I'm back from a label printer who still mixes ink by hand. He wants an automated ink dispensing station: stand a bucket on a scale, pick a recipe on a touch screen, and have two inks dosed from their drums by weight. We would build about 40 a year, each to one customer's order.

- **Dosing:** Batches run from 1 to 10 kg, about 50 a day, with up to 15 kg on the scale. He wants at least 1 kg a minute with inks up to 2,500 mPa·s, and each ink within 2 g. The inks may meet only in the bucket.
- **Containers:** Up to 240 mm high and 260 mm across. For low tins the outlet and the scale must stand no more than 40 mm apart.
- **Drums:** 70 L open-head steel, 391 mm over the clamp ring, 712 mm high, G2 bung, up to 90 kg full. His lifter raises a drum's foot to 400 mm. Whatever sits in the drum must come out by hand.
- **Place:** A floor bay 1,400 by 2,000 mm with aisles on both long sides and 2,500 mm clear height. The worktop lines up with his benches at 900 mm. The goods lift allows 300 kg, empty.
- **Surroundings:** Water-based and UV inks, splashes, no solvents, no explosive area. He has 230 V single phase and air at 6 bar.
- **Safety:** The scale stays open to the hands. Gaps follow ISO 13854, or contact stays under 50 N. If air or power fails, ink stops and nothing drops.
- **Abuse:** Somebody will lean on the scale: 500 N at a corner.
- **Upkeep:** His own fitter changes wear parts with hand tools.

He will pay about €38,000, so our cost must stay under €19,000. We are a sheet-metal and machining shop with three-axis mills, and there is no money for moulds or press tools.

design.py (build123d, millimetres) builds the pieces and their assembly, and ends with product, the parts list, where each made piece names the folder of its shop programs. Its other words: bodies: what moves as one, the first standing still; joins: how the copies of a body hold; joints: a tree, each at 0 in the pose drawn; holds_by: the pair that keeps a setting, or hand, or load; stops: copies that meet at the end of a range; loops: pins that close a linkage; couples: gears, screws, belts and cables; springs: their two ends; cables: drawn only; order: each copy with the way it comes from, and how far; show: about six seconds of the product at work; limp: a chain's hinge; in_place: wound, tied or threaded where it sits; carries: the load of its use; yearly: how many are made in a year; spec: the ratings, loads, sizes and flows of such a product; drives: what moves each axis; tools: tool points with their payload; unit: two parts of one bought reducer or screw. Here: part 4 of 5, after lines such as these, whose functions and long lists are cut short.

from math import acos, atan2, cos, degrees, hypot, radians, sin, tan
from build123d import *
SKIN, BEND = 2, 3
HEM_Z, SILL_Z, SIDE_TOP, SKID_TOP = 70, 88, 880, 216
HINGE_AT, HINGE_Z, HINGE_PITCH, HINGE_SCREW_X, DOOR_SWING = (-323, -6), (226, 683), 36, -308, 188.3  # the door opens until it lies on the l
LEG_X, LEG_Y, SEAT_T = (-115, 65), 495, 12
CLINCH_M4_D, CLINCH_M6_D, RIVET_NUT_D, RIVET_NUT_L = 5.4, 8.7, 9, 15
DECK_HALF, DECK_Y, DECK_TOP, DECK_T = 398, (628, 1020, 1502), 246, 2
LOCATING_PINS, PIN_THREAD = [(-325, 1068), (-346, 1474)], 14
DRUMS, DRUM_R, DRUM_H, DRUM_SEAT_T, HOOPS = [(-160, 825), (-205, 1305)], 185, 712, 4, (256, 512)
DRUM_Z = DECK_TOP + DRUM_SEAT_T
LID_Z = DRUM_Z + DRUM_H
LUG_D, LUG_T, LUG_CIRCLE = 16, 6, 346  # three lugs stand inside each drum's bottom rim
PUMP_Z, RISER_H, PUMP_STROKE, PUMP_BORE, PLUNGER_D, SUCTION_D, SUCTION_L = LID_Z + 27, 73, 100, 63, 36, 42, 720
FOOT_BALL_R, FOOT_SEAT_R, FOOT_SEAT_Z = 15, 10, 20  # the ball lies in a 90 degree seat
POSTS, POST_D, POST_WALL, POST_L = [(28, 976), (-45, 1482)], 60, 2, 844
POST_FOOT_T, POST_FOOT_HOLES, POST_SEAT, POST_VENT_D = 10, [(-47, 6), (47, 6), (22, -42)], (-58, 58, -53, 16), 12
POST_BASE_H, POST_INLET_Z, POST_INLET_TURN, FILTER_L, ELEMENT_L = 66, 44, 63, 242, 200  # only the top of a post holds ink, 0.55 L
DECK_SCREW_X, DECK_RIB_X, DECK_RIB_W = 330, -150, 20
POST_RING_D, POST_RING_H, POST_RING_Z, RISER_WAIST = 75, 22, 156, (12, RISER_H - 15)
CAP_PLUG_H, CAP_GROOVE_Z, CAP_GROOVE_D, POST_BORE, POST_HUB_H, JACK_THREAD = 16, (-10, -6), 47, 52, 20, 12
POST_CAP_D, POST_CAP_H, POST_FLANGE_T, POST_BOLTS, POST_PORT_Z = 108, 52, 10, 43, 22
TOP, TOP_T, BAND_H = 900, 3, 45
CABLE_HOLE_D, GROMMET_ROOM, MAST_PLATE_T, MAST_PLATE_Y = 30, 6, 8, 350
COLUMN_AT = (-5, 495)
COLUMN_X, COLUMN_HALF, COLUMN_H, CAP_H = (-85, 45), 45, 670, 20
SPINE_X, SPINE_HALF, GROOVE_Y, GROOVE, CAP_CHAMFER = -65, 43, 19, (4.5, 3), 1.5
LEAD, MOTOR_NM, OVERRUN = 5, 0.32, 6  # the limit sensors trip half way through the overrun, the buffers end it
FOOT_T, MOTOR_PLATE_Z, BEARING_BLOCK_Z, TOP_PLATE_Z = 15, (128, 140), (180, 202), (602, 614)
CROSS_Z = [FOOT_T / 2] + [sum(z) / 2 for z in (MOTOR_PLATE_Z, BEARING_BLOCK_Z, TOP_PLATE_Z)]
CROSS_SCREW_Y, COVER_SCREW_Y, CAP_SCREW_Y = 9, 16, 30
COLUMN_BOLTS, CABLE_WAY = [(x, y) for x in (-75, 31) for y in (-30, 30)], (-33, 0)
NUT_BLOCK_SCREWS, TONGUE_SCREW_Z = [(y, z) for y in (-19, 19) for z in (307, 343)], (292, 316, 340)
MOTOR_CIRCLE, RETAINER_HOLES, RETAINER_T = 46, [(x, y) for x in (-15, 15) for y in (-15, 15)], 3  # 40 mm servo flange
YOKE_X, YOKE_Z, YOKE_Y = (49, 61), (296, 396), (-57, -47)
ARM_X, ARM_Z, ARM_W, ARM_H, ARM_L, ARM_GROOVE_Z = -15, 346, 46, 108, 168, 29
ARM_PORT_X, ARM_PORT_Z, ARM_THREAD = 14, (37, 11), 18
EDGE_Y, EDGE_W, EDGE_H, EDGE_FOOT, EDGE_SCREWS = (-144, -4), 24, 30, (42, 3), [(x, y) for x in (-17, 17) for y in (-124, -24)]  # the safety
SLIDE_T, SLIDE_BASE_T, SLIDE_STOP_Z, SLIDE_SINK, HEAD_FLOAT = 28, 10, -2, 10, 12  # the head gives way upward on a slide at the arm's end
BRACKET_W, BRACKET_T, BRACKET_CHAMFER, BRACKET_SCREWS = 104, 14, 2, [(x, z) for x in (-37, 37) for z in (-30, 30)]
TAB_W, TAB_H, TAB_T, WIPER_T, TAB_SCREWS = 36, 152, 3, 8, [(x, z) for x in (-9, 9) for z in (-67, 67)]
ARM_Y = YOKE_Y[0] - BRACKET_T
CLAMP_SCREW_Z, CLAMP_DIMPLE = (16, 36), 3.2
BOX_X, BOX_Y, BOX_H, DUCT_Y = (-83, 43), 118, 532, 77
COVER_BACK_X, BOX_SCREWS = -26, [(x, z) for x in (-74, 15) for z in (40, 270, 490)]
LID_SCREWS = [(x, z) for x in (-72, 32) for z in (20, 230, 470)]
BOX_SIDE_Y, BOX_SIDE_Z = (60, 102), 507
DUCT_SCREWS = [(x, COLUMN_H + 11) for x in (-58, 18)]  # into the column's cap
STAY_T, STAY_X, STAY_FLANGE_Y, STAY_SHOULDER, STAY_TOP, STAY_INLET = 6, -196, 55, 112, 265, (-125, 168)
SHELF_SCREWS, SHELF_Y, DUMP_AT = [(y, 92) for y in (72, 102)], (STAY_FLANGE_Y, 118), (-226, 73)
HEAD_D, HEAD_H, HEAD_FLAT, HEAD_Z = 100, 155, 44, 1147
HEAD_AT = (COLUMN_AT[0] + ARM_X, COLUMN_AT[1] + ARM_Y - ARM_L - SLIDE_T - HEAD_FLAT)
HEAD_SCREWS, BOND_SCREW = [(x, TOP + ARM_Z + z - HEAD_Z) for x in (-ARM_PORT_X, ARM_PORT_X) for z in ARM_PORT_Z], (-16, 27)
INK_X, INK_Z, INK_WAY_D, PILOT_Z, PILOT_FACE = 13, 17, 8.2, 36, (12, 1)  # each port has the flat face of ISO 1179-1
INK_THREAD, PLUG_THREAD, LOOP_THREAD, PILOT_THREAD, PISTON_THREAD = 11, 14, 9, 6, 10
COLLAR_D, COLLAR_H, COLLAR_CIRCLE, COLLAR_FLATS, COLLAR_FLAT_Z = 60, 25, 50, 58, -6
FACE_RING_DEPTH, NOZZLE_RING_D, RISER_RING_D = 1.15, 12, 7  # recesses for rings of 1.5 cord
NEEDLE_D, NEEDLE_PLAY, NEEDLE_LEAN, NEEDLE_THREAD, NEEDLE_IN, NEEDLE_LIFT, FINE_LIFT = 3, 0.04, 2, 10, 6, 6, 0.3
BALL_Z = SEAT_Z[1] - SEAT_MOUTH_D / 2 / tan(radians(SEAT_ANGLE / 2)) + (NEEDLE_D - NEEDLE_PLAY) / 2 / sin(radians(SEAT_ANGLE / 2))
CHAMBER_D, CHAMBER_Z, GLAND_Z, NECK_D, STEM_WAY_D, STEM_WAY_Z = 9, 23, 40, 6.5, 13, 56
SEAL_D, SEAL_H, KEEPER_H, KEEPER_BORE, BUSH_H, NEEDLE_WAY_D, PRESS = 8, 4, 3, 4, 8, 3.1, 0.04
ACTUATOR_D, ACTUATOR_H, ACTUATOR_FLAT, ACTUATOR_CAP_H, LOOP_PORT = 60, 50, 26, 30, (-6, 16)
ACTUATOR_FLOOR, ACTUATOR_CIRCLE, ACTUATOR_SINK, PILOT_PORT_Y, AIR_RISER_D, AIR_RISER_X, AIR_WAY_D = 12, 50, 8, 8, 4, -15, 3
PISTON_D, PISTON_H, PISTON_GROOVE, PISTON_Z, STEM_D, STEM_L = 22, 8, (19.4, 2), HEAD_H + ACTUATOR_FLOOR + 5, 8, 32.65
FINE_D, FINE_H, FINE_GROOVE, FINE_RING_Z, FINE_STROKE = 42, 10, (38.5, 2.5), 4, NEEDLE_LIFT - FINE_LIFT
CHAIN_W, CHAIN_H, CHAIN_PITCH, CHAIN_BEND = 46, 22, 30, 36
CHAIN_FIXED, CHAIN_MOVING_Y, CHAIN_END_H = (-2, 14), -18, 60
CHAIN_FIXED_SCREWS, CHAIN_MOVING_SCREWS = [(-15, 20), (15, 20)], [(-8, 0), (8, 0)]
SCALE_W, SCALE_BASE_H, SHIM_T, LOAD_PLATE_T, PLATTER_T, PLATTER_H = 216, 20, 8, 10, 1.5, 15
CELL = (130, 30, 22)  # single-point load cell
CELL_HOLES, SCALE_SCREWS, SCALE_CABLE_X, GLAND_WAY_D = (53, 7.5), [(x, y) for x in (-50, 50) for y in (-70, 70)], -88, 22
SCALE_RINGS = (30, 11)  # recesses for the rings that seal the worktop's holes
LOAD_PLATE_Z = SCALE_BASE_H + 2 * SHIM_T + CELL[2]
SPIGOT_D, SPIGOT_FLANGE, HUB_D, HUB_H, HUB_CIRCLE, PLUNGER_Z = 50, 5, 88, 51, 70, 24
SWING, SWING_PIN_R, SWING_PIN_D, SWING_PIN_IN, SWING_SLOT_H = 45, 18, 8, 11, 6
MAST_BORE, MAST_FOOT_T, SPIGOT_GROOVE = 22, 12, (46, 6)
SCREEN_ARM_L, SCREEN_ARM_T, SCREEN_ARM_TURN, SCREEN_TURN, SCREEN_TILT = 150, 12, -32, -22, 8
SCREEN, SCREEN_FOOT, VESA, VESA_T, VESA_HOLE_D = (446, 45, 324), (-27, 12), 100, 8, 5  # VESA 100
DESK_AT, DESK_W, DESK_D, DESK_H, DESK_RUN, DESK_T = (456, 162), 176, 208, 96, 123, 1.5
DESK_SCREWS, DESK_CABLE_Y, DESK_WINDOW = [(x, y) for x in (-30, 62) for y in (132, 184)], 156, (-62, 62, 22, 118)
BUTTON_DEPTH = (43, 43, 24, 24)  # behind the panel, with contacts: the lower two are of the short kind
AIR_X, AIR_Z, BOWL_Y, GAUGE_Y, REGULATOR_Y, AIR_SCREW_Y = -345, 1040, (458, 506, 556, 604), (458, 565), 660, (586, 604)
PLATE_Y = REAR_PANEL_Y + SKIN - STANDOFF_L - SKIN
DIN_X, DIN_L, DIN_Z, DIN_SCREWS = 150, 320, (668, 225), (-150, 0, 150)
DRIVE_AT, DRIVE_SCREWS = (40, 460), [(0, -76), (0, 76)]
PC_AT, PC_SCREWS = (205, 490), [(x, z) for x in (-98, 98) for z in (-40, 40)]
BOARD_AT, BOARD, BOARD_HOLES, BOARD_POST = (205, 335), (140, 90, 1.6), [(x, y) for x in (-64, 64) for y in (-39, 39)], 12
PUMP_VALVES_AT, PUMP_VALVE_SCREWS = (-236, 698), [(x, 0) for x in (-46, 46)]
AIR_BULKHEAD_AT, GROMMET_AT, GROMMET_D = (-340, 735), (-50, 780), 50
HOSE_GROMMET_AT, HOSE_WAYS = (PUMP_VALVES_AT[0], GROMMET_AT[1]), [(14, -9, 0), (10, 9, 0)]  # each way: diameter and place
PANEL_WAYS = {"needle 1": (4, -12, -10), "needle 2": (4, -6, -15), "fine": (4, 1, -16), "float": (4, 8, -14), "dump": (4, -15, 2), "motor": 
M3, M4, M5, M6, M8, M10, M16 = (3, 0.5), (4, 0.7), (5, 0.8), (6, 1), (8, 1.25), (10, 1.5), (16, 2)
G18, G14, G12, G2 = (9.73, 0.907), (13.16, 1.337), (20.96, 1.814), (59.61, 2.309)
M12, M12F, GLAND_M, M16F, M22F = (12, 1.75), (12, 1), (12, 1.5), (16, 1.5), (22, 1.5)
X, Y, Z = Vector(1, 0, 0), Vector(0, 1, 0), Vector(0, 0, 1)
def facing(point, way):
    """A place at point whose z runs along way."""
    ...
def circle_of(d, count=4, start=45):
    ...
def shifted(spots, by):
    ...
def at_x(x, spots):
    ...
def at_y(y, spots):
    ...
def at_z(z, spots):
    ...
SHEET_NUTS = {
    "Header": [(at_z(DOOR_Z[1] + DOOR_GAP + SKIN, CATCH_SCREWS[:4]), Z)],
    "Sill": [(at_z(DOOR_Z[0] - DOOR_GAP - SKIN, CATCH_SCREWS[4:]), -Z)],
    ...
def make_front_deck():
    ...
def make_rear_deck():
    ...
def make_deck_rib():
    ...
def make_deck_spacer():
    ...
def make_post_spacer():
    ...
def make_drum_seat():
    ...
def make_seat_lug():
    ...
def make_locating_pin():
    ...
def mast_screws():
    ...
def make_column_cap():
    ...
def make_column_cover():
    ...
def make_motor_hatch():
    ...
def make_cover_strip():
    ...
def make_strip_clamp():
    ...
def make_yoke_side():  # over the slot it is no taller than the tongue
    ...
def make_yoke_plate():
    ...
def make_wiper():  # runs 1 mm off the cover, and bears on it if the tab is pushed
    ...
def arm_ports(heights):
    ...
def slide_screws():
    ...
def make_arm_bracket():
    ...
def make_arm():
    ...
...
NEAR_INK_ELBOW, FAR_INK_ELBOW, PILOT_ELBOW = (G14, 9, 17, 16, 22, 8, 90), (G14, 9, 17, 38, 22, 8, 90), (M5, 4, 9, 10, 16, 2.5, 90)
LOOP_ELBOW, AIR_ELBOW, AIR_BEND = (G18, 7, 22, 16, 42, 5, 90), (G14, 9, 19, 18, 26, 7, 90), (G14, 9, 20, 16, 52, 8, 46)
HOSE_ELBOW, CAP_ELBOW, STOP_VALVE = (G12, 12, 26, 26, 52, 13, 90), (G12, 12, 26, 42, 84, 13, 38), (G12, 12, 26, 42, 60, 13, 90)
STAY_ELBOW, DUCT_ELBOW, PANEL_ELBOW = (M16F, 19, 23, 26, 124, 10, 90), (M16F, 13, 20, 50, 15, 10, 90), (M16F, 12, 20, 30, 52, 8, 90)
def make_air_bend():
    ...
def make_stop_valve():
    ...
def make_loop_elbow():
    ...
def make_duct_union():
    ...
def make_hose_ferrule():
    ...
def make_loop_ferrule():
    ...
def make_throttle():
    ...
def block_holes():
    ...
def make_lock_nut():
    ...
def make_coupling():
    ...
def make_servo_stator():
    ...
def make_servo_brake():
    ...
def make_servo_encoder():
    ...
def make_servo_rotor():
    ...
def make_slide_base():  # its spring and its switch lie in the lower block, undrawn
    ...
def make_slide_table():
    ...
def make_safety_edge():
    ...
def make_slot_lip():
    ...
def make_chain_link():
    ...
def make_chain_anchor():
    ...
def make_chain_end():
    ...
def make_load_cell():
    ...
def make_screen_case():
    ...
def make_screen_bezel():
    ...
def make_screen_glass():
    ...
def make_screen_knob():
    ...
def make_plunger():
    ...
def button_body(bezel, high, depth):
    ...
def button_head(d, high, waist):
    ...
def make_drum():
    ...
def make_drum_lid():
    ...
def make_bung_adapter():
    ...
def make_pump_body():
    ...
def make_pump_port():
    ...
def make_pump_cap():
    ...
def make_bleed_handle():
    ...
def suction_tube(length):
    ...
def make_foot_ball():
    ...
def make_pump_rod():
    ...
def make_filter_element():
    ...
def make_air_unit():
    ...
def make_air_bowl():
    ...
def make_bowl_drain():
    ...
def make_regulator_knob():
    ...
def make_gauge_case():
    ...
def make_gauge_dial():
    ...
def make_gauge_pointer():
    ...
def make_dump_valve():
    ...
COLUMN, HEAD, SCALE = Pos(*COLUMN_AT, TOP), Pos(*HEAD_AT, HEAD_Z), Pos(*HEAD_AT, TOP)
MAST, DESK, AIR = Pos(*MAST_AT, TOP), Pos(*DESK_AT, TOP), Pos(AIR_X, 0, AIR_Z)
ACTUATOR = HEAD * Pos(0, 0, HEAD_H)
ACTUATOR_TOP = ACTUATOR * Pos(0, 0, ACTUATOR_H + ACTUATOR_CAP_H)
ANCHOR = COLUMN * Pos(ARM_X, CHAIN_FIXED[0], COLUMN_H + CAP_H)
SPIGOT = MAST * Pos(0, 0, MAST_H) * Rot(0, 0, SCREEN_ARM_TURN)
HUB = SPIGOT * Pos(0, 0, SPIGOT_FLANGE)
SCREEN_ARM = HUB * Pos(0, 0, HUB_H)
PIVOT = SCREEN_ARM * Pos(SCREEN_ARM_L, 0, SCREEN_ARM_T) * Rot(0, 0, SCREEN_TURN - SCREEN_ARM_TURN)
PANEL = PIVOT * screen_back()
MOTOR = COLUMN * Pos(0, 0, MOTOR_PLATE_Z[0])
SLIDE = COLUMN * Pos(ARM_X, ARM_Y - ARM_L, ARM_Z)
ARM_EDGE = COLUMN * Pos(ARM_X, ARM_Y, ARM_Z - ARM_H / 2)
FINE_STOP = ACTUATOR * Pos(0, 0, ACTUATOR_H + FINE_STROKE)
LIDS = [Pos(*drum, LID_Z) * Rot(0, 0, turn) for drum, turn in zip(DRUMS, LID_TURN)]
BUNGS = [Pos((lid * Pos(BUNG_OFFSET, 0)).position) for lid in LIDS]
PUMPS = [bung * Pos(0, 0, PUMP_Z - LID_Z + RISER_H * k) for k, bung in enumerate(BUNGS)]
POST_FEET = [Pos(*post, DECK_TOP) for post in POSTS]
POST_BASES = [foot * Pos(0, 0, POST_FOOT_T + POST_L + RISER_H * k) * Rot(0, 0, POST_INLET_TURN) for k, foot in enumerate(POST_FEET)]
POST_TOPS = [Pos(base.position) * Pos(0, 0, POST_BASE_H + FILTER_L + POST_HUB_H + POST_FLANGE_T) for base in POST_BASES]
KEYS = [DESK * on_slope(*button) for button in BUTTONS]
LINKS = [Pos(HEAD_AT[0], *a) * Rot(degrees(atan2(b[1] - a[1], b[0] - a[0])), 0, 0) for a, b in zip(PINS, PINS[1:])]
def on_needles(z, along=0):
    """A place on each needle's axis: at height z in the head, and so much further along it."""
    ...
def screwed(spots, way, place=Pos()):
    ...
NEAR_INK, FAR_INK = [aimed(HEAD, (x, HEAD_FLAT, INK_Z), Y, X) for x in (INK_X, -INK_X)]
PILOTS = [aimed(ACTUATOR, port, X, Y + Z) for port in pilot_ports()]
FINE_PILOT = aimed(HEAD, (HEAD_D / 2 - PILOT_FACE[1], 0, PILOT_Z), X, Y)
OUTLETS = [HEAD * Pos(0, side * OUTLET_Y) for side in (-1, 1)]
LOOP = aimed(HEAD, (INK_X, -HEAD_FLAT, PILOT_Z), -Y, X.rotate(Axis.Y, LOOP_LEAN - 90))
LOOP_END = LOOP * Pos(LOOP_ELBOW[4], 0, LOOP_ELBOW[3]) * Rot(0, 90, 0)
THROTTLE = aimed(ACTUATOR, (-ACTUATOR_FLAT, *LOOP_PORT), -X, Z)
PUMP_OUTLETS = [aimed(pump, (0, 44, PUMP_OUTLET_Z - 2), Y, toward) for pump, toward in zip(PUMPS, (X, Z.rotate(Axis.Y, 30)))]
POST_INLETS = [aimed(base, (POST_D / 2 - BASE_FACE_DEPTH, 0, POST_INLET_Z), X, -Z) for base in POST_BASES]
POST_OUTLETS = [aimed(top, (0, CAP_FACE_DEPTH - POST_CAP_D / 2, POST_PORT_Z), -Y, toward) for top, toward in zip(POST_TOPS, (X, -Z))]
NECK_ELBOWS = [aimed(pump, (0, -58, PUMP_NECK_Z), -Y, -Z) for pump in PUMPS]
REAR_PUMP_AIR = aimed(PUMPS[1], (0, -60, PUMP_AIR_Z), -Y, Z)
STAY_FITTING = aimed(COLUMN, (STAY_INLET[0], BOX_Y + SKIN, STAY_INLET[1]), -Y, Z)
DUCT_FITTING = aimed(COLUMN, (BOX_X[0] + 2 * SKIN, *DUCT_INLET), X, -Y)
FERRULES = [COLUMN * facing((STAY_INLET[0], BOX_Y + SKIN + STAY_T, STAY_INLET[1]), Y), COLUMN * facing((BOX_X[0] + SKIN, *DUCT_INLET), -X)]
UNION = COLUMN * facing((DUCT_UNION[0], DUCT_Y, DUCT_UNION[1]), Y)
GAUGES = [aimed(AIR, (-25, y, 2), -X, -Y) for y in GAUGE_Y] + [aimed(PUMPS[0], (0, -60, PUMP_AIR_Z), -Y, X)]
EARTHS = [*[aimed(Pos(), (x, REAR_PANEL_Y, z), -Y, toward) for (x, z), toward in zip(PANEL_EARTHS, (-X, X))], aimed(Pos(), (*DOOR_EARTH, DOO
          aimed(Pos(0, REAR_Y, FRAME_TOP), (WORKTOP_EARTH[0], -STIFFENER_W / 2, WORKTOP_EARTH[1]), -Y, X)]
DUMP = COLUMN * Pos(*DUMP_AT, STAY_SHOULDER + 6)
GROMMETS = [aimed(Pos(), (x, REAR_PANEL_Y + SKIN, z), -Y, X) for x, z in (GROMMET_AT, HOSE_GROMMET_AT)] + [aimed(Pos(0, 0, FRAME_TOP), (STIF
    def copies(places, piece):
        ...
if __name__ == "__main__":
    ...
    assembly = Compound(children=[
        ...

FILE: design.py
        COLUMN * Pos(0, 0, BEARING_BLOCK_Z[1] - 27) * make_lock_nut(),  # Lock nut-1
        COLUMN * Pos(0, 0, MOTOR_PLATE_Z[1] + 2) * make_coupling(),  # Coupling-1
        MOTOR * make_servo_stator(),  # Servo stator-1
        MOTOR * make_servo_brake(),  # Servo brake-1
        MOTOR * make_servo_encoder(),  # Servo encoder-1
        MOTOR * make_servo_rotor(),  # Servo rotor-1
        *copies(screwed(at_z(-6, circle_of(MOTOR_CIRCLE)), -Z, MOTOR), cap_screw(4, 16)),  # Motor screw
        COLUMN * make_column_cover(),  # Column cover-1
        COLUMN * Pos(COLUMN_X[1], 0) * make_motor_hatch(),  # Motor hatch-1
        *copies(screwed([(COLUMN_X[1] + SKIN * (k < 3), y, CROSS_Z[k]) for y in (-COVER_SCREW_Y, COVER_SCREW_Y) for k in (0, 2, 3)], X, COLUMN), button_screw(4, 10)),  # Cover screw
        *copies([COLUMN * Pos(COLUMN_X[1] + 0.75, 0) * Rot(0, 0, turn) for turn in (0, 180)], make_slot_lip()),  # Slot lip
        COLUMN * Pos(0, 0, COLUMN_H) * make_column_cap(),  # Column cap-1
        *copies(screwed([((COLUMN_X[0] + SPINE_X) / 2, y, COLUMN_H + CAP_H - 7) for y in (-CAP_SCREW_Y, CAP_SCREW_Y)], Z, COLUMN), cap_screw(6, 25)),  # Cap screw
        COLUMN * Pos(COLUMN_X[0], 0) * make_cover_strip(),  # Cover strip-1
        COLUMN * Pos(COLUMN_X[0], 0) * make_strip_clamp(),  # Strip clamp-1
        *copies(screwed([(COLUMN_X[0] - 17, 0, z) for z in CLAMP_SCREW_Z], -X, COLUMN), cap_screw(5, 30)),  # Clamp screw
        *copies(screwed(at_z(-TOP_T - SEAT_T, COLUMN_BOLTS), -Z, COLUMN), cap_screw(10, 30)),  # Column bolt

        COLUMN * make_yoke_side(),  # Yoke side-1
        *copies(screwed([(YOKE_X[1], 0, z) for z in TONGUE_SCREW_Z], X, COLUMN), cap_screw(6, 25)),  # Tongue screw
        COLUMN * make_yoke_plate(),  # Yoke plate-1
        *copies(screwed([(sum(YOKE_X) / 2, YOKE_Y[0], ARM_Z + z) for z in (-36, 0, 36)], -Y, COLUMN), cap_screw(6, 25)),  # Yoke screw
        *copies([COLUMN * Pos(ARM_X, YOKE_Y[0] + TAB_T, ARM_Z + z) for x, z in TAB_SCREWS[:2]], make_wiper()),  # Wiper
        *copies(screwed(at_y(YOKE_Y[0], shifted(TAB_SCREWS, (ARM_X, ARM_Z))), -Y, COLUMN), button_screw(3, 10)),  # Wiper screw
        COLUMN * Pos(ARM_X, ARM_Y, ARM_Z) * make_arm_bracket(),  # Arm bracket-1
        *copies(screwed(at_y(ARM_Y, shifted(BRACKET_SCREWS, (ARM_X, ARM_Z))), -Y, COLUMN), sleeve(16, 8.4, 1.6)),  # Bracket washer
        *copies(screwed(at_y(ARM_Y - 1.6, shifted(BRACKET_SCREWS, (ARM_X, ARM_Z))), -Y, COLUMN), cap_screw(8, 25)),  # Bracket screw
        COLUMN * Pos(ARM_X, ARM_Y, ARM_Z) * make_arm(),  # Arm-1
        ARM_EDGE * make_safety_edge(),  # Safety edge-1
        *copies(screwed(at_z(-EDGE_FOOT[1], EDGE_SCREWS), -Z, ARM_EDGE), button_screw(4, 10)),  # Edge screw
        *copies(screwed(at_y(YOKE_Y[0] - 6.5, shifted(arm_ports((-ARM_PORT_Z[0], ARM_PORT_Z[0])), (ARM_X, ARM_Z))), Y, COLUMN), cap_screw(6, 20)),  # Arm screw
        SLIDE * make_slide_base(),  # Slide base-1
        SLIDE * make_slide_table(),  # Slide table-1
        *copies(screwed(at_y(1 - SLIDE_T + SLIDE_SINK, slide_screws()), -Y, SLIDE), cap_screw(6, 30)),  # Slide screw

        HEAD * make_head_body(),  # Head body-1
        *copies(screwed(at_y(4 - HEAD_FLAT, HEAD_SCREWS), -Y, HEAD), cap_screw(6, 100)),  # Head screw
        *copies(screwed(at_y(-HEAD_FLAT, [BOND_SCREW]), -Y, HEAD), button_screw(5, 8)),  # Bonding screw
        *copies(on_needles(GLAND_Z, -BUSH_H), make_guide_bush()),  # Guide bush
        *copies(on_needles(GLAND_Z, -BUSH_H - SEAL_H) + on_needles(HEAD_H + ACTUATOR_FLOOR, -KEEPER_H - SEAL_H), sleeve(SEAL_D + 0.2, NEEDLE_D - 0.5, SEAL_H)),  # Rod seal
        *copies(on_needles(GLAND_Z, -BUSH_H - SEAL_H - KEEPER_H) + on_needles(HEAD_H + ACTUATOR_FLOOR, -KEEPER_H), make_seal_keeper()),  # Seal keeper
        *copies(on_needles(BALL_Z), make_needle()),  # Needle
        *copies(on_needles(PISTON_Z, -2.4), nut(3, 5.5, 2.4)),  # Needle nut
        *copies(on_needles(PISTON_Z), make_piston()),  # Piston
        *copies(on_needles(PISTON_Z, PISTON_H / 2), o_ring(19.2, 1.5)),  # Piston ring
        *copies(on_needles(PISTON_Z, PISTON_H), make_needle_spring()),  # Needle spring
        FINE_STOP * make_fine_stop(),  # Fine stop-1
        FINE_STOP * Pos(0, 0, FINE_RING_Z) * o_ring(38.3, 2),  # Fine stop ring-1
        ACTUATOR * Pos(air_riser()[0]) * Pos(0, 0, FACE_RING_DEPTH / 2) * o_ring(4, 1.5),  # Riser ring-1
        ACTUATOR * make_actuator(),  # Actuator-1
        ACTUATOR * Pos(0, 0, ACTUATOR_H) * make_actuator_cap(),  # Actuator cap-1
        *copies(screwed(at_z(-ACTUATOR_SINK, actuator_holes(135)), Z, ACTUATOR_TOP), cap_screw(4, 80)),  # Actuator screw
        HEAD * make_collar(),  # Collar-1
        *copies(screwed(at_z(6 - COLLAR_H, circle_of(COLLAR_CIRCLE)), -Z, HEAD), cap_screw(4, 25)),  # Collar screw
        HEAD * make_nozzle(),  # Nozzle-1
        HEAD * make_nozzle_tip(),  # Nozzle tip-1
        *copies([HEAD * Pos(p) * Pos(0, 0, -FACE_RING_DEPTH / 2) for p in nozzle_rings()], o_ring(9, 1.5)),  # Nozzle ring
        *copies(OUTLETS, make_valve_seat()),  # Valve seat
        *copies([HEAD * facing(on_needle(-side, INK_Z) + X * side * 39, X * side) for side in (-1, 1)], plug(G18[0], 8)),  # Gallery plug
        NEAR_INK * elbow(*NEAR_INK_ELBOW),  # Ink elbow-1
        FAR_INK * elbow(*FAR_INK_ELBOW),  # Long ink elbow-1
        *copies(PILOTS, elbow(*PILOT_ELBOW)),  # Pilot elbow
        FINE_PILOT * elbow(*PILOT_ELBOW),  # Stop elbow-1
        LOOP * make_loop_elbow(),  # Loop elbow-1
        LOOP_END * make_loop_ferrule(),  # Loop ferrule-1
        THROTTLE * make_throttle(),  # Throttle-1

        ANCHOR * make_chain_anchor(),  # Chain anchor-1
        *copies(LINKS, make_chain_link()),  # Chain link
        ACTUATOR_TOP * make_chain_end(),  # Chain end-1
        *copies(screwed(at_z(CHAIN_FIXED[1] - CHAIN_H / 2 - 0.4, CHAIN_FIXED_SCREWS), Z, ANCHOR) + screwed(at_z(3, CHAIN_MOVING_SCREWS), Z, ACTUATOR_TOP), button_screw(4, 10)),  # Chain screw

        COLUMN * make_rear_box(),  # Rear box-1
        *copies(screwed(at_y(COLUMN_HALF + SKIN, BOX_SCREWS), Y, COLUMN), button_screw(4, 8)),  # Box screw
        COLUMN * make_hose_duct(),  # Hose duct-1
        *copies([COLUMN * facing((x, BOX_SIDE_Y[1], BOX_SIDE_Z), way) for x, way in ((BOX_X[0] + SKIN, X), (BOX_X[1] - SKIN, -X))], sleeve(14, 4, 8)),  # Tie mount
        *copies([COLUMN * facing((x, y, BOX_SIDE_Z), way) for y in BOX_SIDE_Y for x, way in zip(BOX_X, (-X, X))], button_screw(4, 8)),  # Duct screw
        *copies(screwed(at_y(COLUMN_HALF + SKIN, DUCT_SCREWS), Y, COLUMN), button_screw(4, 10)),  # Duct top screw
        UNION * make_duct_union(),  # Duct union-1
        DUCT_FITTING * elbow(*DUCT_ELBOW),  # Duct elbow-1
        COLUMN * make_box_lid(),  # Box lid-1
        COLUMN * make_stay(),  # Stay-1
        *copies(screwed(at_y(BOX_Y + SKIN, [p for p in LID_SCREWS if p[1] > STAY_TOP]), Y, COLUMN), button_screw(4, 8)),  # Lid screw
        *copies(screwed(at_y(BOX_Y + SKIN + STAY_T, [p for p in LID_SCREWS if p[1] < STAY_TOP]), Y, COLUMN), button_screw(4, 14)),  # Stay screw
        STAY_FITTING * elbow(*STAY_ELBOW),  # Stay elbow-1
        *copies(FERRULES, make_hose_ferrule()),  # Hose ferrule
        COLUMN * make_air_shelf(),  # Air shelf-1
        *copies(screwed(at_x(STAY_X - STAY_T, SHELF_SCREWS), -X, COLUMN), button_screw(6, 20)),  # Shelf screw
        *copies(screwed(at_x(STAY_X + STAY_T, SHELF_SCREWS), X, COLUMN), nut(6, 10, 5.2)),  # Shelf nut
        AIR * make_air_unit(),  # Air unit-1
        *copies([AIR * Pos(0, y, -52) for y in BOWL_Y], make_air_bowl()),  # Air bowl
        *copies([AIR * facing((0, y, -52), -Z) for y in BOWL_Y], plug(14, 58)),  # Air element
        AIR * Pos(0, BOWL_Y[-1], -134) * make_bowl_drain(),  # Bowl drain-1
        AIR * Pos(0, REGULATOR_Y, 38) * make_regulator_knob(),  # Regulator knob-1
        *copies(screwed([(25 + STAY_T, y, 6) for y in AIR_SCREW_Y], X, AIR), cap_screw(5, 16)),  # Air unit screw
        *copies(GAUGES, make_gauge_case()),  # Gauge case
        *copies(GAUGES, make_gauge_dial()),  # Gauge dial
        *copies([gauge * Rot(0, 0, 225) for gauge in GAUGES], make_gauge_pointer()),  # Gauge pointer
        DUMP * make_dump_valve(),  # Dump valve-1
        DUMP * Pos(0, 0, -STAY_T - 6) * nut(12, 18, 6),  # Dump valve nut-1

        SCALE * make_scale_base(),  # Scale base-1
        SCALE * facing((SCALE_CABLE_X, 0, FACE_RING_DEPTH), -Z) * make_gland(),  # Scale gland-1
        SCALE * Pos(SCALE_CABLE_X, 0, FACE_RING_DEPTH / 2) * o_ring(SCALE_RINGS[0] - 3, 1.5),  # Gland ring-1
        *copies([SCALE * Pos(*p, FACE_RING_DEPTH / 2) for p in SCALE_SCREWS], o_ring(SCALE_RINGS[1] - 3, 1.5)),  # Scale ring
        *copies([SCALE * Pos(-CELL_HOLES[0], 0, SCALE_BASE_H), SCALE * Pos(CELL_HOLES[0], 0, LOAD_PLATE_Z - SHIM_T)], make_cell_shim()),  # Cell shim
        SCALE * Pos(0, 0, SCALE_BASE_H + SHIM_T) * make_load_cell(),  # Load cell-1
        SCALE * Pos(0, 0, LOAD_PLATE_Z) * make_load_plate(),  # Load plate-1
        SCALE * Pos(0, 0, LOAD_PLATE_Z + LOAD_PLATE_T) * make_platter(),  # Platter-1
        *copies(screwed(at_z(7, cell_screws(-1)), -Z, SCALE), cap_screw(6, 35)),  # Lower cell screw
        *copies(screwed(at_z(LOAD_PLATE_Z + LOAD_PLATE_T - 6.5, cell_screws(1)), Z, SCALE), cap_screw(6, 25)),  # Upper cell screw
        *copies([SCALE * Pos(*p, SCALE_BASE_H) for p in scale_stops()[1:3]], make_overload_stop()),  # Overload stop
        *copies([SCALE * Pos(*p, SCALE_BASE_H) for p in scale_stops()[::3]], make_corner_post()),  # Corner post
        *copies([SCALE * Pos(*p, SCALE_BASE_H) for p in scale_stops()], nut(8, 13, 6.8)),  # Stop nut
        *copies(screwed(at_z(-TOP_T, SCALE_SCREWS), -Z, SCALE), cap_screw(6, 14)),  # Scale screw

        MAST * make_mast_tube(),  # Mast tube-1
        MAST * make_mast_foot(),  # Mast foot-1
        SPIGOT * make_mast_spigot(),  # Mast spigot-1
        *copies(screwed(at_z(-TOP_T - MAST_PLATE_T, mast_screws()), -Z, MAST), cap_screw(6, 20)),  # Mast screw
        HUB * Pos(SWING_PIN_R, 0, HUB_H - 1 - SWING_PIN_IN) * plug(SWING_PIN_D, 16),  # Swing pin-1
        HUB * make_screen_hub(),  # Screen hub-1
        HUB * facing((0, SPIGOT_GROOVE[0] / 2, PLUNGER_Z), Y) * make_plunger(),  # Friction plunger-1
        SCREEN_ARM * make_screen_arm(),  # Screen arm-1
        *copies(screwed(at_z(SCREEN_ARM_T - 5.5, circle_of(HUB_CIRCLE)), Z, SCREEN_ARM), cap_screw(5, 20)),  # Hub screw
        PIVOT * make_screen_foot(),  # Screen foot-1
        PANEL * make_screen_bracket(),  # Screen bracket-1
        PIVOT * Pos(0, 0, -SCREEN_ARM_T) * make_screen_knob(),  # Screen knob-1
        PANEL * make_screen_case(),  # Screen case-1
        PANEL * make_screen_bezel(),  # Screen bezel-1
        PANEL * make_screen_glass(),  # Screen glass-1
        *copies(screwed(at_y(VESA_T, vesa_holes()), Y, PANEL), cap_screw(4, 14)),  # Screen screw

        DESK * make_desk_base(),  # Desk base-1
        DESK * make_desk_shell(),  # Desk shell-1
        *copies(screwed(at_z(-TOP_T, DESK_SCREWS), -Z, DESK), button_screw(4, 8)),  # Desk screw
        KEYS[0] * button_body(33, 6, BUTTON_DEPTH[0]),  # Start button-1
        KEYS[0] * Pos(0, 0, 6) * button_head(31, 7, 29),  # Start cap-1
        KEYS[1] * button_body(50, 3, BUTTON_DEPTH[1]),  # Stop button-1
        KEYS[1] * Pos(0, 0, 3) * button_head(41, 27, 37),  # Stop cap-1
        *copies(KEYS[2:], button_body(31, 6, BUTTON_DEPTH[2])),  # Black button
        *copies([key * Pos(0, 0, 6) for key in KEYS[2:]], button_head(33, 10, 28)),  # Black cap
        *copies([key * Pos(0, 0, -DESK_T - 5) for key in KEYS], nut(22, 26, 5)),  # Button nut

        *copies([Pos(DECK_SCREW_X, y, SKID_TOP) for x, y in POSTS], make_deck_spacer()),  # Deck spacer
        *copies([Pos(*p, SKID_TOP - SKIN + SEAT_T) for post in POSTS for p in shifted(POST_FOOT_HOLES, post)], make_post_spacer()),  # Post spacer
        Pos() * make_front_deck(),  # Front deck-1
        Pos() * make_rear_deck(),  # Rear deck-1
        Pos(DECK_RIB_X, 0) * make_deck_rib(),  # Deck rib-1
        *copies([Pos(*drum, DECK_TOP) for drum in DRUMS], make_drum_seat()),  # Drum seat
        *copies([Pos(*p, DRUM_Z) for drum in DRUMS for p in shifted(circle_of(LUG_CIRCLE, 3, 60), drum)], make_seat_lug()),  # Seat lug

        *copies([Pos(*p, DECK_TOP) for p in LOCATING_PINS], make_locating_pin()),  # Locating pin
        *copies(screwed(at_z(DECK_TOP - DECK_T, LOCATING_PINS), -Z), cap_screw(8, 12)),  # Pin screw
        *copies(screwed([(DECK_SCREW_X, y, DECK_TOP) for x, y in POSTS], Z), cap_screw(6, 45)),  # Deck screw
        *copies(POST_FEET, make_post_foot()),  # Post foot
        *copies([place for foot in POST_FEET for place in screwed(at_z(POST_FOOT_T, POST_FOOT_HOLES), Z, foot)], cap_screw(8, 40)),  # Post screw
        *copies(POST_BASES, make_post_base()),  # Post base
        POST_FEET[0] * Pos(0, 0, POST_FOOT_T) * make_front_post_tube(),  # Front post tube-1
        POST_FEET[1] * Pos(0, 0, POST_FOOT_T) * make_rear_post_tube(),  # Rear post tube-1
        *copies([base * Pos(0, 0, POST_BASE_H) for base in POST_BASES], make_filter_tube()),  # Filter tube
        *copies([Pos(*post, LID_Z + 12) for post in POSTS], make_post_sleeve()),  # Post sleeve
        *copies([top * Pos(0, 0, -POST_RING_Z) for top in POST_TOPS], make_post_ring()),  # Post ring
        *copies([top * Pos(0, 0, -POST_FLANGE_T) for top in POST_TOPS], make_post_flange()),  # Post flange
        *copies(POST_TOPS, make_post_cap()),  # Post cap
        *copies([top * Pos(0, 0, sum(CAP_GROOVE_Z) / 2) for top in POST_TOPS], o_ring(47, 3)),  # Cap ring
        *copies([top * Pos(0, 0, -CAP_PLUG_H) for top in POST_TOPS], make_filter_element()),  # Filter element
        *copies([place for top in POST_TOPS for place in screwed(at_z(POST_CAP_H - POST_FLANGE_T - 10, circle_of(2 * POST_BOLTS)), Z, top)], cap_screw(6, 40)),  # Post cap screw
        *copies(POST_INLETS, make_stop_valve()),  # Stop valve
        *copies(PUMP_OUTLETS, elbow(*HOSE_ELBOW)),  # Hose elbow
        *copies(POST_OUTLETS, elbow(*CAP_ELBOW)),  # Cap elbow

        *copies([Pos(*drum, DRUM_Z) for drum in DRUMS], make_drum()),  # Drum
        *copies(LIDS, make_drum_lid()),  # Drum lid
        *copies(BUNGS, make_bung_adapter()),  # Bung adapter
        PUMPS[1] * Pos(0, 0, -RISER_H) * make_pump_riser(),  # Pump riser-1
        *copies(PUMPS, make_pump_body()),  # Pump body
        *copies(PUMPS, make_pump_cap()),  # Pump cap
        *copies(PUMPS, make_pump_port()),  # Pump port
        *copies(PUMPS, make_bleed_handle()),  # Bleed handle
        *copies(PUMPS, make_pump_rod()),  # Pump rod
        PUMPS[0] * suction_tube(SUCTION_L),  # Suction tube-1
        PUMPS[1] * suction_tube(SUCTION_L + RISER_H),  # Long suction tube-1
        *copies([bung * Pos(0, 0, PUMP_Z - LID_Z - SUCTION_L + FOOT_SEAT_Z - FOOT_SEAT_R + hypot(FOOT_BALL_R, FOOT_BALL_R)) for bung in BUNGS], make_foot_ball()),  # Foot ball
        *copies(NECK_ELBOWS, elbow(*AIR_ELBOW)),  # Neck elbow
        REAR_PUMP_AIR * make_air_bend(),  # Air bend-1
    ])


# The product

def each(name, *numbers):
    """The copies of a piece: each(name, 3) the first three, each(name, 2, 4) the second to the fourth."""
    first, last = (1, 1) if not numbers else (1, *numbers) if len(numbers) == 1 else numbers
    return [f"{name}-{k}" for k in range(first, last + 1)]


def one(*names):
    return [name if name[-1].isdigit() else name + "-1" for name in names]


def made(material, finish, *names):
    return {name: {"folder": name.lower().replace(" ", "_"), "material": material, "finish": finish, **({"threads": THREADS[name]} if name in THREADS else {})} for name in names}


def standard(parts, **more):
    return {name: {"bought": size, **more} for name, size in parts.items()}


def bought(what, material, finish, grams, *threads):
    return {"bought": what, "material": material, "finish": finish, "grams": grams, **({"threads": list(threads)} if threads else {})}


def thread(size, start, way, length, male=False):
    return {"male": male, "d": size[0], "pitch": size[1], "from": list(Vector(start)), "to": list(Vector(start) + way * length)}


def tapped(size, spots, way, length):
    return [thread(size, p, way, length) for p in spots]


def fitting(what, kind, material, finish, grams):
    return bought(what, material, finish, grams, thread(kind[0], (0, 0, 0), -Z, kind[1], male=True))


def put(names, way, travel, **more):
    return {"put": one(names) if isinstance(names, str) and names[0] != "@" else [names] if isinstance(names, str) else names, "from": list(way), "travel": travel, **more}


def first(*names):
    return {"put": one(*names)}


def group(name, steps, way, travel):
    return [{"group": name, "steps": steps}, put("@" + name, way, travel)]


def sheet_nuts(name):
    """The clinch nuts of a sheet, row by row, each row with the way that it is pressed in from."""
    rows, count = [], 0
    for sheet, table in SHEET_NUTS.items():
        for spots, way in table:
            rows += [(each("Sheet nut", count + 1, count + len(spots)), way)] * (sheet == name)
            count += len(spots)
    return rows


def clinched(name):
    return [first(name), *[put(nuts, way, 10) for nuts, way in sheet_nuts(name)]]


def earthed(k):
    return [put(f"{name}-{k}", way_of(EARTHS[k - 1]), 20) for name in ("Earth lock washer", "Earth lug", "Earth nut")]


def joined(how, hub, *others):
    return [[*one(hub, other), how] for other in others]


def way_of(place, way=Z):
    return (place * Pos(way)).position - place.position


def spot(place, x=0, y=0, z=0):
    return (place * Pos(x, y, z)).position


def mouth(place, kind, out=1, body="frame"):
    """Where a hose leaves (out = 1) or enters (out = -1) an elbow."""
    way = Z.rotate(Axis.Y, kind[6])
    return body, spot(place, *(way * kind[4] + Z * kind[3])), way_of(place, way) * out


def hose(d, finish, *points):
    """A hose or cable through points, each a place or (body, place, direction); a bare place lies on the body before it."""
    rows, body = [], "frame"
    for p in points:
        body, at, way = p if isinstance(next(iter(p)), str) else (body, p, None)
        rows.append([body, Vector(at), way])
    for before, row, after in zip([rows[0], *rows], rows, [*rows[1:], rows[-1]]):
        if row[2] is None:
            row[2] = (after[1] - row[1]).normalized() + (row[1] - before[1]).normalized()
    return {"d": d, "finish": finish, "through": [[body, [round(v, 1) for v in at], [round(v, 3) for v in Vector(way).normalized()]] for body, at, way in rows]}


def laid(r, *corners, body="frame"):
    """Points along straight runs between corners, bent at radius r."""
    points = [Vector(p) for p in corners]
    ways = [(b - a).normalized() for a, b in zip(points, points[1:])]
    rows = [(body, points[0], ways[0])]
    for corner, a, b in zip(points[1:], ways, ways[1:]):
        reach = r * tan(radians(a.get_angle(b) / 2))
        rows += [(body, corner - a * reach, a), (body, corner + b * reach, b)]
    rows.append((body, points[-1], ways[-1]))
    return [row for row, before in zip(rows, [None, *rows]) if not before or (row[1] - before[1]).length > 1]


def wire(d, finish, *corners):
    return hose(d, finish, *laid(3.3 * d, *corners))


def through_chain(x, up=0):
    """Points through the cable chain, x aside from its middle and so much toward the inside of its bend."""
    return [("frame", spot(ANCHOR, x, -up, 4), Z), *[(f"link {k}", spot(link, x, CHAIN_PITCH / 2, up), way_of(link, Y)) for k, link in enumerate(LINKS, 1)],
            ("head", spot(ACTUATOR_TOP, x, CHAIN_MOVING_Y + up, CHAIN_END_H - 8), -Z)]


def terminal(unit, side, dx=0, deep=42):
    """A terminal on the top (side 1) or bottom (-1) of a unit on a mounting rail."""
    return unit[0] + dx, PLATE_Y - deep, DIN_Z[unit[1]] + side * unit[3] / 2


def loop(d, finish, a, z, b):
    """A wire from terminal a along the wiring lane at height z to terminal b."""
    return wire(d, finish, a, (a[0], a[1], z), (b[0], b[1], z), b)


def lug(k):
    """The corners of a wire that leaves an earth stud's lug."""
    return spot(EARTHS[k - 1], 17, 0, 3.2), spot(EARTHS[k - 1], 35, 0, 3.2)


def to_column(name, start, *end):
    """A cable from the corners in start through its way in the rear grommet, and on through the corners in end."""
    d, x, z = PANEL_WAYS[name]
    gx, gz = GROMMET_AT[0] + x, GROMMET_AT[1] + z
    return laid(3.3 * d, *start, (start[-1][0], start[-1][1], gz), (gx, start[-1][1], gz), (gx, end[0][1], gz), *end)


def to_head(name, finish, start, lane, *end):
    """One of the four thin lines: up the rear box, along the chain's middle lane, and on through the points in end."""
    x, up = CX - 4 + 5 * lane, 4.1 * lane - 6.15
    return hose(4, finish, *to_column(name, [start], (x, CY + 62, 850), (x, CY + 62, 1490)), ("frame", (x - 4, CY + 36, 1528), (-0.3, -1, 0.4)), *through_chain(0, up), *end)


def to_pump(way, *corners):
    """A pump's air hose, from its valve through its way in the hose grommet and on through corners."""
    d, x, z = way
    x += HOSE_GROMMET_AT[0]
    return laid(3.3 * d, (x, PLATE_Y - 45, PUMP_VALVES_AT[1] + 28), (x, PLATE_Y - 45, HOSE_GROMMET_AT[1]), (x, 470, HOSE_GROMMET_AT[1]), *corners)


def through_closure(way):
    """The corners of a cable outside and inside the right closure."""
    return [spot(GROMMETS[2], *way[1:], z) for z in (26, -26)]


STEEL, SHEET, INOX, ACID, ALLOY = "mild steel S235", "steel DC01", "stainless steel 304", "stainless steel 316", "aluminium 6061-T6"
WHITE, BRUSHED, BRIGHT, ANODISED, GREY, BLACK = "#e4e5e7 paint", "stainless steel", "chrome", "aluminium", "#5d6065 paint", "#141416 paint"
BLACK_PLASTIC, BLUE_PLASTIC, BLUE_HOSE, BLACK_HOSE, CLEAR_HOSE, GREY_CABLE = "#161618 plastic", "#1e8fe6 plastic", "#0b5fd8 plastic", "black rubber", "#e8eaec plastic", "grey plastic"
SERVO, BALL_SCREW, GUIDE = "AC servo motor 100 W 0.32 N m, 40 mm flange, with 24 V brake and absolute encoder", "ball screw SFU1605, 461 long", "linear guide HGR15 x 400 with two HGH15CA blocks"
THRUST, CHAIN, PUMP = "angular contact ball bearing 7001, 12 x 28 x 8", "cable chain 38 x 18, 30 pitch, with dividers and end brackets", "drum pump 3:1 with relief and bleed valve and its air motor, a double-acting cylinder 63 x 100"
DRUM, LOOP_VALVE = "open-head steel drum 70 L with lid, clamp ring and G2 bung", "swivel elbow G1/8 with shut-off body, 10 tube"
HEAD_SLIDE = "vertical compliance slide, 12 stroke, with a 30 N lifting spring and a two-channel safety switch 24 V"
AIR_UNIT, GAUGE, DISPLAY, HINGE, FOOT = "air service unit G1/4, four bowls and regulator", "pressure gauge 60, 0 to 10 bar, G1/4", "19 inch touch panel 24 V 25 W, VESA 100", "surface hinge 60", "levelling foot M16, 80 pad"
START, STOP, KEY = "illuminated push button 22 mm, 24 V", "emergency stop button 22 mm, two NC contacts, 24 V", "short push button 22 mm, 24 V, 24 deep"
BUTTON_THREAD = thread(M22F, (0, 0, 0), -Z, 14, male=True)
THREADS = {
    "Needle": [thread(M3, (0, 0, needle_length() - NEEDLE_THREAD), Z, NEEDLE_THREAD, male=True)], "Piston": [thread(M3, (0, 0, 0), Z, PISTON_THREAD)],
    "Scale base": tapped(M8, at_z(0, scale_stops()), Z, SCALE_BASE_H), **{name: [thread(M8, (0, 0, -12), Z, 20, male=True)] for name in ("Overload stop", "Corner post")},
}
LINK_COUNT = len(LINKS)
LINK_BENDS = [(b - a + 180) % 360 - 180 for a, b in zip([90] + [link.orientation.X for link in LINKS], [link.orientation.X for link in LINKS])]
LIFT_N = round(0.9 * MOTOR_NM * radians(360) / (LEAD / 1000))
BOARD_Y, BOARD_LOW, BOARD_HIGH = PLATE_Y - 17, BOARD_AT[1] - BOARD[1] / 2, BOARD_AT[1] + BOARD[1] / 2
DRIVE_TOP, DRIVE_LOW, PC_TOP, PC_LOW = DRIVE_AT[1] + 68, DRIVE_AT[1] - 68, PC_AT[1] + 60, PC_AT[1] - 60
CX, CY = COLUMN_AT
HX, HY = HEAD_AT
RIVETED = [tube for k in (1, 2) for tube in (f"Base rail-{k}", f"Rear upright-{k}", f"Base rail-{k}", f"Skid stub-{2 * k - 1}", f"Base rail-{k}")] + each("Deck rail", 2)
DRUM_WAYS = [[[0, 0, LUG_T + 1], [-30, 8, 0], [-600, 0, 0]], [[0, 0, LUG_T + 1], [40, -72, 0], [800, 0, 0]]]  # a drum is lifted off its lugs and changed past the posts


def frame_side(k):
    return [first(f"Base rail-{k}"), put(each("Weld nut", 3 * k - 2, 3 * k), -Z, 30), put(one(f"Front upright-{k}", f"Rear upright-{k}", *each("Skid stub", 2 * k - 1, 2 * k)), Z, 60),
            put(f"Side rail-{k}", Z, 60), put(f"Skid rail-{k}", Z, 60)]


def along_needles(step):
    """Steps for the front and the rear valve; step takes its number and the way up its needle."""
    return [row for k, side in ((1, -1), (2, 1)) for row in step(k, needle_way(side))]


def filter_post(k, tube):
    weldment = [first(f"Post foot-{k}"), put(tube, Z, 20), put(f"Post sleeve-{k}", Z, 240), put(f"Post base-{k}", Z, 20), put(f"Filter tube-{k}", Z, 20), put(f"Post ring-{k}", Z, 180), put(f"Post flange-{k}", Z, 20)]
    return [*group(f"post {k}", weldment, Z, 60), {"put": each("Post screw", 3 * k - 2, 3 * k - 1), "path": [[0, 0, 45], [0, 80, 0]]}, put(f"Post screw-{3 * k}", Z, 60),
            put(f"Stop valve-{k}", way_of(POST_INLETS[k - 1]), 20),
            *group(f"filter {k}", [first(f"Post cap-{k}"), put(f"Cap ring-{k}", -Z, 20), put(f"Filter element-{k}", -Z, 20), put(f"Cap elbow-{k}", -Y, 20)], Z, 230), put(each("Post cap screw", 4 * k - 3, 4 * k), Z, 50)]


def drum_and_pump(k, tube, *fittings):
    unit = first(*(f"{name}-{k}" for name in ("Pump body", "Pump cap", "Pump port", "Bleed handle", "Pump rod", "Foot ball")), tube)
    return [{"put": one(f"Drum-{k}", f"Drum lid-{k}"), "path": DRUM_WAYS[k - 1]}, put(f"Bung adapter-{k}", Z, 30),
            *group(f"pump {k}", [unit, put(f"Hose elbow-{k}", Y, 20), put(f"Neck elbow-{k}", -Y, 20), *fittings], Z, 1400)]


def gauge(k):
    return one(f"Gauge case-{k}", f"Gauge dial-{k}", f"Gauge pointer-{k}")


product = {
    "name": "Automated ink dispensing station",
    "yearly": 40,
    "pieces": {
        **made(STEEL, WHITE, "Base rail", "Front upright", "Rear upright", "Skid stub", "Side rail", "Skid rail", "Cross rail", "Top rail", "Deck rail", "Column leg", "Leg tie", "Column seat", "Post seat", "Stay", "Air shelf"),
        **made(SHEET, WHITE, "Left side", "Right side", "Sill", "Header", "Apron", "Apron end", "Rear panel", "Floor", "Door", "Left skid side", "Right skid side", "Skid top", "Column cover", "Motor hatch", "Hose duct"),
        **made(SHEET, "#a9adb4 paint", "Rear box", "Box lid"),
        **made("galvanised steel DX51D", "zinc steel", "Electrical plate", "Air plate"),
        **made(STEEL, BLACK, "Screen bracket", "Screen foot"),
        **made(INOX, BRUSHED, "Worktop", "Front band", "Rear band", "Stiffener", "Left closure", "Right closure", "Mast plate", "Front deck", "Rear deck", "Deck rib", "Drum seat", "Seat lug", "Locating pin", "Retainer", "Cover strip", "Cell shim", "Platter", "Corner post",
               "Mast tube", "Mast foot", "Mast spigot", "Desk base", "Desk shell", "Post foot", "Post base", "Front post tube", "Rear post tube", "Filter tube", "Post ring", "Post sleeve", "Post flange", "Pump riser"),
        **made(ACID, BRUSHED, "Needle", "Collar", "Nozzle", "Nozzle tip"),
        **made(ALLOY, ANODISED, "Spine", "Column foot", "Motor plate", "Bearing block", "Top plate", "Carriage", "Nut block", "Yoke side", "Yoke plate", "Scale base", "Load plate", "Deck spacer", "Post spacer", "Fine stop"),
        **made(ALLOY, "nickel", "Head body", "Post cap"),  # electroless, so that it lines the ink ways
        **made(ALLOY, WHITE, "Column cap"),
        **made(ALLOY, GREY, "Arm bracket"),
        **made("aluminium 6063-T6", GREY, "Arm"),
        **made(ALLOY, BLACK, "Strip clamp", "Actuator", "Actuator cap", "Overload stop", "Screen arm"),
        **made("acetal (POM)", BLACK_PLASTIC, "Screen hub"),
        **made("acetal (POM)", "white plastic", "Wiper", "Seal keeper"),
        **made("acetal (POM)", "#8d8a82 plastic", "Valve seat"),
        **made("PTFE", "white plastic", "Guide bush"),
        **made("brass C360", "brass", "Piston"),
        **made("spring steel", "steel", "Needle spring"),
        **made("FR4", "green plastic", "Valve board"),

        **standard({"Side screw": "ISO7380 M6x16", "Sheet nut": "CLINCH M4", "Wing screw": "ISO7380 M4x10", "Leaf screw": "ISO7380 M4x6", "Catch screw": "ISO4762 M4x25", "Foot nut": "ISO4035 M16", "Plate standoff": "STANDOFF M6x20",
                    "Plate screw": "ISO7380 M6x12", "Mounting rail screw": "ISO7380 M4x6", "Unit screw": "ISO7380 M4x8", "Board standoff": "STANDOFF M3x12", "Board screw": "ISO7380 M3x8", "Inlet screw": "ISO7380 M4x8",
                    "Backup screw": "ISO7380 M4x8", "Worktop screw": "ISO4762 M6x10", "Guide screw": "ISO4762 M4x16", "Sensor screw": "ISO4762 M4x12", "Carriage screw": "ISO4762 M4x12",
                    "Spine screw": "ISO4762 M5x20", "Retainer screw": "ISO7380 M4x10",
                    "Nut screw": "ISO4762 M5x20", "Nut block screw": "ISO4762 M5x60", "Motor screw": "ISO4762 M4x16", "Cover screw": "ISO7380 M4x10", "Cap screw": "ISO4762 M6x25", "Column bolt": "ISO4762 M10x30",
                    "Tongue screw": "ISO4762 M6x25", "Yoke screw": "ISO4762 M6x25", "Wiper screw": "ISO7380 M3x10", "Arm screw": "ISO4762 M6x20", "Head screw": "ISO4762 M6x100", "Actuator screw": "ISO4762 M4x80",
                    "Slide screw": "ISO4762 M6x30", "Edge screw": "ISO7380 M4x10", "Bonding screw": "ISO7380 M5x8", "Needle nut": "ISO4032 M3", "Dowel": "ISO2338 4x12", "Duct top screw": "ISO7380 M4x10",
                    "Collar screw": "ISO4762 M4x25", "Chain screw": "ISO7380 M4x10", "Box screw": "ISO7380 M4x8", "Duct screw": "ISO7380 M4x8", "Lid screw": "ISO7380 M4x8", "Stay screw": "ISO7380 M4x14", "Shelf screw": "ISO7380 M6x20",
                    "Air unit screw": "ISO4762 M5x16", "Dump valve nut": "ISO4035 M12", "Lower cell screw": "ISO4762 M6x35", "Upper cell screw": "ISO4762 M6x25", "Stop nut": "ISO4032 M8", "Scale screw": "ISO4762 M6x14",
                    "Mast screw": "ISO4762 M6x20", "Hub screw": "ISO4762 M5x20", "Screen screw": "ISO4762 M4x14", "Desk screw": "ISO7380 M4x8", "Pin screw": "ISO4762 M8x12",
                    "Worktop nut": "CLINCH M6", "Shelf nut": "ISO4032 M6", "Earth stud": "STUD M5x12", "Earth nut": "ISO4032 M5", "Deck screw": "ISO4762 M6x45", "Post screw": "ISO4762 M8x40", "Post cap screw": "ISO4762 M6x40"}, finish=BRUSHED),
        **standard({"Top outer ring": "BEARING 6000", "Top inner ring": "BEARING 6000", "Screw clip": "DIN6799 8", "Buffer": "FOOT 10x4", "Scale gland": "GLAND M12"}),
        **standard({"Bracket screw": "ISO4762 M8x25", "Bracket washer": "ISO7089 M8", "Clamp screw": "ISO4762 M5x30"}, finish="blackened steel"),
        **standard({"Nozzle ring": "ORING 9x1.5", "Piston ring": "ORING 19.2x1.5", "Fine stop ring": "ORING 38.3x2", "Riser ring": "ORING 4x1.5", "Cap ring": "ORING 47x3", "Gland ring": "ORING 27x1.5", "Scale ring": "ORING 8x1.5"},
                   material="rubber FKM", finish="black rubber"),

        "Rivet nut": bought("thin-head rivet nut M6, 9 hole", INOX, BRUSHED, 3, thread(M6, (0, 0, 0), Z, RIVET_NUT_L)),
        "Swing pin": bought("hardened dowel pin ISO 8734 8 x 16", "stainless steel 420", "steel", 6),
        "Weld nut": bought("weld nut DIN 929 M16", STEEL, "steel", 28, thread(M16, (0, 0, 0), Z, 13)),
        "Foot stem": bought(FOOT, INOX, BRIGHT, 220, thread(M16, (0, 0, 46), Z, 53, male=True)),
        "Foot pad": bought(FOOT, "PA6", BLACK_PLASTIC, 95),
        "Hinge leaf": bought(HINGE, INOX, BLACK, 65, *tapped(M4, [(1, 24, z) for z in (-HINGE_PITCH / 2, HINGE_PITCH / 2)], X, 4)),
        "Hinge wing": bought(HINGE, INOX, BLACK, 50),
        "Door pull": bought("recessed snap-in pull 120", "PA6", BLACK_PLASTIC, 28),
        "Door catch": bought("magnet catch 20 N", "PA6", BLACK_PLASTIC, 30),
        "Door switch": bought("door interlock 24 V 4 W, with a 250 N holding magnet and two safety contacts", "PA6", "yellow plastic", 220),
        "Mounting rail": bought("mounting rail EN 60715 35 x 7.5", STEEL, "zinc steel", 110),
        "Breaker": bought("circuit breaker 230 V C6, two poles, rail clip", "PA6 V0", "white plastic", 230),
        "Power supply": bought("power supply 230 V to 24 V 5 A 120 W, rail clip", "aluminium 5052-H32", ANODISED, 600),
        "Safety relay": bought("safety relay 24 V, two channels, rail clip", "PA6 V0", "yellow plastic", 200),
        "Contactor": bought("contactor 230 V 9 A, 24 V coil, rail clip", "PA6 V0", "dark grey plastic", 290),
        "Weighing transmitter": bought("weighing transmitter 24 V 3 W, RS-485, rail clip", "PA6 V0", "green plastic", 150),
        "Terminal strip": bought("fused terminal strip 24 V 10 A, 20 ways, rail clip", "PA6 V0", "grey plastic", 240),
        "Earth terminals": bought("earth terminal block, 6 ways, rail clip", "PA6 V0", "#7fb51c plastic", 90),
        "Servo drive": bought("servo drive 230 V 100 W, 0.9 A rated, 2.7 A peak, with brake output", "PC-ABS V0", "dark grey plastic", 900),
        "Computer": bought("fanless computer 24 V 25 W", ALLOY, ANODISED, 1300),
        "Valve island": bought("valve island, three 3/2 solenoid valves 24 V 1.2 W, one to each outlet", ALLOY, "#3c6eb4 plastic", 520),
        "Pump valves": bought("proportional pressure regulator 0 to 6 bar, 24 V 3 W, RS-485, on a manifold with two 3/2 solenoid valves 24 V 1.2 W", ALLOY, "#3c6eb4 plastic", 680),
        "Pressure switch": bought("pressure switch 24 V, 1 to 10 bar", "PA6", BLACK_PLASTIC, 90),
        "Mains inlet": bought("mains inlet IEC C14 230 V 10 A with fuse and shrouded terminals", "PA6 V0", BLACK_PLASTIC, 45),
        "Main switch": bought("main switch 230 V 16 A, two poles, shrouded terminals, for a 22 mm hole", "PA6 V0", "dark grey plastic", 120, thread(M22F, (0, 0, 0), Z, 9, male=True)),
        "Switch handle": bought("padlockable handle for a main switch, with its ring nut", "PA6 V0", "#e5302a plastic", 45, thread(M22F, (0, 0, 0), Z, 11)),
        "Air inlet": bought("air shut-off valve G1/4 with quick coupling and bracket", "aluminium A380", "#d8d9db paint", 260),
        "Panel grommet": bought("membrane grommet 50, nine ways", "rubber", "black rubber", 8),
        "Hose grommet": bought("membrane grommet 50, two ways", "rubber", "black rubber", 8),
        "Closure grommet": bought("membrane grommet 30, five ways", "rubber", "black rubber", 3),
        "Cable grommet": bought("grommet 30", "rubber", "black rubber", 2),
        "Earth lock washer": bought("toothed lock washer DIN 6798 A5.3", INOX, BRUSHED, 0.3),
        "Earth lug": bought("crimp ring lug M5, 1.5 mm2", "copper", "copper", 1),
        "Duct union": bought("bulkhead union M16x1.5, 12 tube", ACID, BRUSHED, 35, thread(M16F, (0, 0, 0), -Z, 12, male=True)),
        "Panel elbow": fitting("push-in bulkhead elbow M16x1.5, 12 tube", PANEL_ELBOW, "brass CW617N", "brass", 110),
        "Bulkhead nut": bought("lock nut M16x1.5", "brass CW617N", "brass", 5, thread(M16F, (0, 0, 0), Z, 5)),
        "Backup unit": bought("DC backup unit 24 V 5 A with sealed lead battery 3.4 Ah", "ABS V0", "#d9d9d4 plastic", 3600),
        "Guide rail": bought(GUIDE, "bearing steel 100Cr6", "steel", 580),
        "Guide block": bought(GUIDE, "bearing steel 100Cr6", "steel", 180, *tapped(M4, block_holes(), -X, 6)),
        "Lift sensor": bought("inductive limit sensor 24 V, 3 mm range on all metals", "PBT-GF30", "yellow plastic", 12),
        "Thrust outer ring": bought(THRUST, "bearing steel 100Cr6", "steel", 15),
        "Thrust inner ring": bought(THRUST, "bearing steel 100Cr6", "steel", 7),
        "Ball screw": bought(BALL_SCREW, "bearing steel 100Cr6", "steel", 640, thread(M12F, (0, 0, BEARING_BLOCK_Z[1] - 28), Z, 13, male=True)),
        "Ball nut": bought(BALL_SCREW, "bearing steel 100Cr6", "steel", 180),
        "Lock nut": bought("self-locking bearing nut M12x1", "steel C45", "blackened steel", 12, thread(M12F, (0, 0, 0), Z, 11)),
        "Coupling": bought("split-hub clamp coupling 25 x 30, 8 to 10, 2 N m", ALLOY, ANODISED, 30),
        "Servo stator": bought(SERVO, ALLOY, BLACK, 330),
        "Servo brake": bought(SERVO, STEEL, "dark grey paint", 200),
        "Servo encoder": bought(SERVO, "PBT-GF30", BLACK_PLASTIC, 50),
        "Servo rotor": bought(SERVO, "steel C45", "steel", 130),
        "Slot lip": bought("sealing lip 18 x 1.5", "rubber EPDM", "black rubber", 10),
        "Safety edge": bought("safety edge 24 x 30 x 140 on an aluminium foot, two chains of break contacts 24 V", "rubber EPDM", "black rubber", 140),
        "Grease nipple": bought("drive-in cup grease nipple DIN 3405, 6", STEEL, "zinc steel", 1),
        "Slide base": bought(HEAD_SLIDE, ALLOY, GREY, 260),
        "Slide table": bought(HEAD_SLIDE, ALLOY, GREY, 140, *tapped(M6, at_y(-SLIDE_T, arm_ports(ARM_PORT_Z)), Y, SLIDE_T - SLIDE_BASE_T)),
        "Rod seal": bought("rod seal 3 x 8 x 4", "rubber FKM", "black rubber", 0.3),
        "Gallery plug": bought("plug DIN 906 G1/8", ACID, BRUSHED, 4, thread(G18, (0, 0, 0), Z, 8, male=True)),
        "Ink elbow": fitting("swivel elbow G1/4, 12 tube", NEAR_INK_ELBOW, ACID, BRUSHED, 40),
        "Long ink elbow": fitting("long swivel elbow G1/4, 12 tube", FAR_INK_ELBOW, ACID, BRUSHED, 55),
        "Pilot elbow": fitting("quick-exhaust swivel elbow M5, 4 tube", PILOT_ELBOW, "brass CW617N", BRIGHT, 8),
        "Stop elbow": fitting("push-in swivel elbow M5, 4 tube", PILOT_ELBOW, "brass CW617N", BRIGHT, 6),
        "Loop elbow": fitting(LOOP_VALVE, LOOP_ELBOW, "PBT-GF30", BLUE_PLASTIC, 35),
        "Loop ferrule": bought(LOOP_VALVE, "brass CW617N", BRIGHT, 45),
        "Throttle": bought("one-way throttle G1/8, 10 tube", "brass CW617N", BRIGHT, 90, thread(G18, (0, 0, 0), -Z, 7, male=True)),
        "Chain anchor": bought(CHAIN, "PA6-GF30", BLACK_PLASTIC, 12),
        "Chain link": bought(CHAIN, "PA6-GF30", BLACK_PLASTIC, 10),
        "Chain end": bought(CHAIN, "PA6-GF30", BLACK_PLASTIC, 24),
        "Tie mount": bought("cable tie mount with brass insert M4", "PA6", "white plastic", 1, thread(M4, (0, 0, 0), Z, 8)),
        "Duct elbow": fitting("bulkhead elbow M16x1.5, 12 tube", DUCT_ELBOW, ACID, BRUSHED, 95),
        "Stay elbow": fitting("bulkhead elbow M16x1.5 with hose ferrule", STAY_ELBOW, ACID, BRIGHT, 280),
        "Hose ferrule": bought("swaged hose end M16x1.5", ACID, BRIGHT, 65, thread(M16F, (0, 0, 0), Z, 13)),
        "Air unit": bought(AIR_UNIT, "aluminium A380", "#6f7780 paint", 1500, *tapped(G14, [(-25, y, 2) for y in GAUGE_Y], X, 11), *tapped(M5, [(25, y, 6) for y in AIR_SCREW_Y], -X, 12)),
        "Air bowl": bought(AIR_UNIT, "PC", "clear", 35),
        "Air element": bought(AIR_UNIT, "PP", "#1c3f80 plastic", 8),
        "Bowl drain": bought(AIR_UNIT, "brass CW617N", "brass", 30),
        "Regulator knob": bought(AIR_UNIT, "acetal (POM)", BLACK_PLASTIC, 25),
        "Gauge case": bought(GAUGE, "ABS", BLACK_PLASTIC, 85, thread(G14, (0, 0, 0), -Z, 9, male=True)),
        "Gauge dial": bought(GAUGE, "ABS", "white plastic", 5),
        "Gauge pointer": bought(GAUGE, "ABS", "#b3261e plastic", 1),
        "Dump valve": bought("air dump solenoid valve 24 V 4 W", ALLOY, BLACK, 240, thread(M12, (0, 0, 0), -Z, 14, male=True)),
        "Load cell": bought("single-point load cell 30 kg, 2 mV/V", ALLOY, ANODISED, 170, *tapped(M6, at_z(0, cell_screws(-1) + cell_screws(1)), Z, CELL[2])),
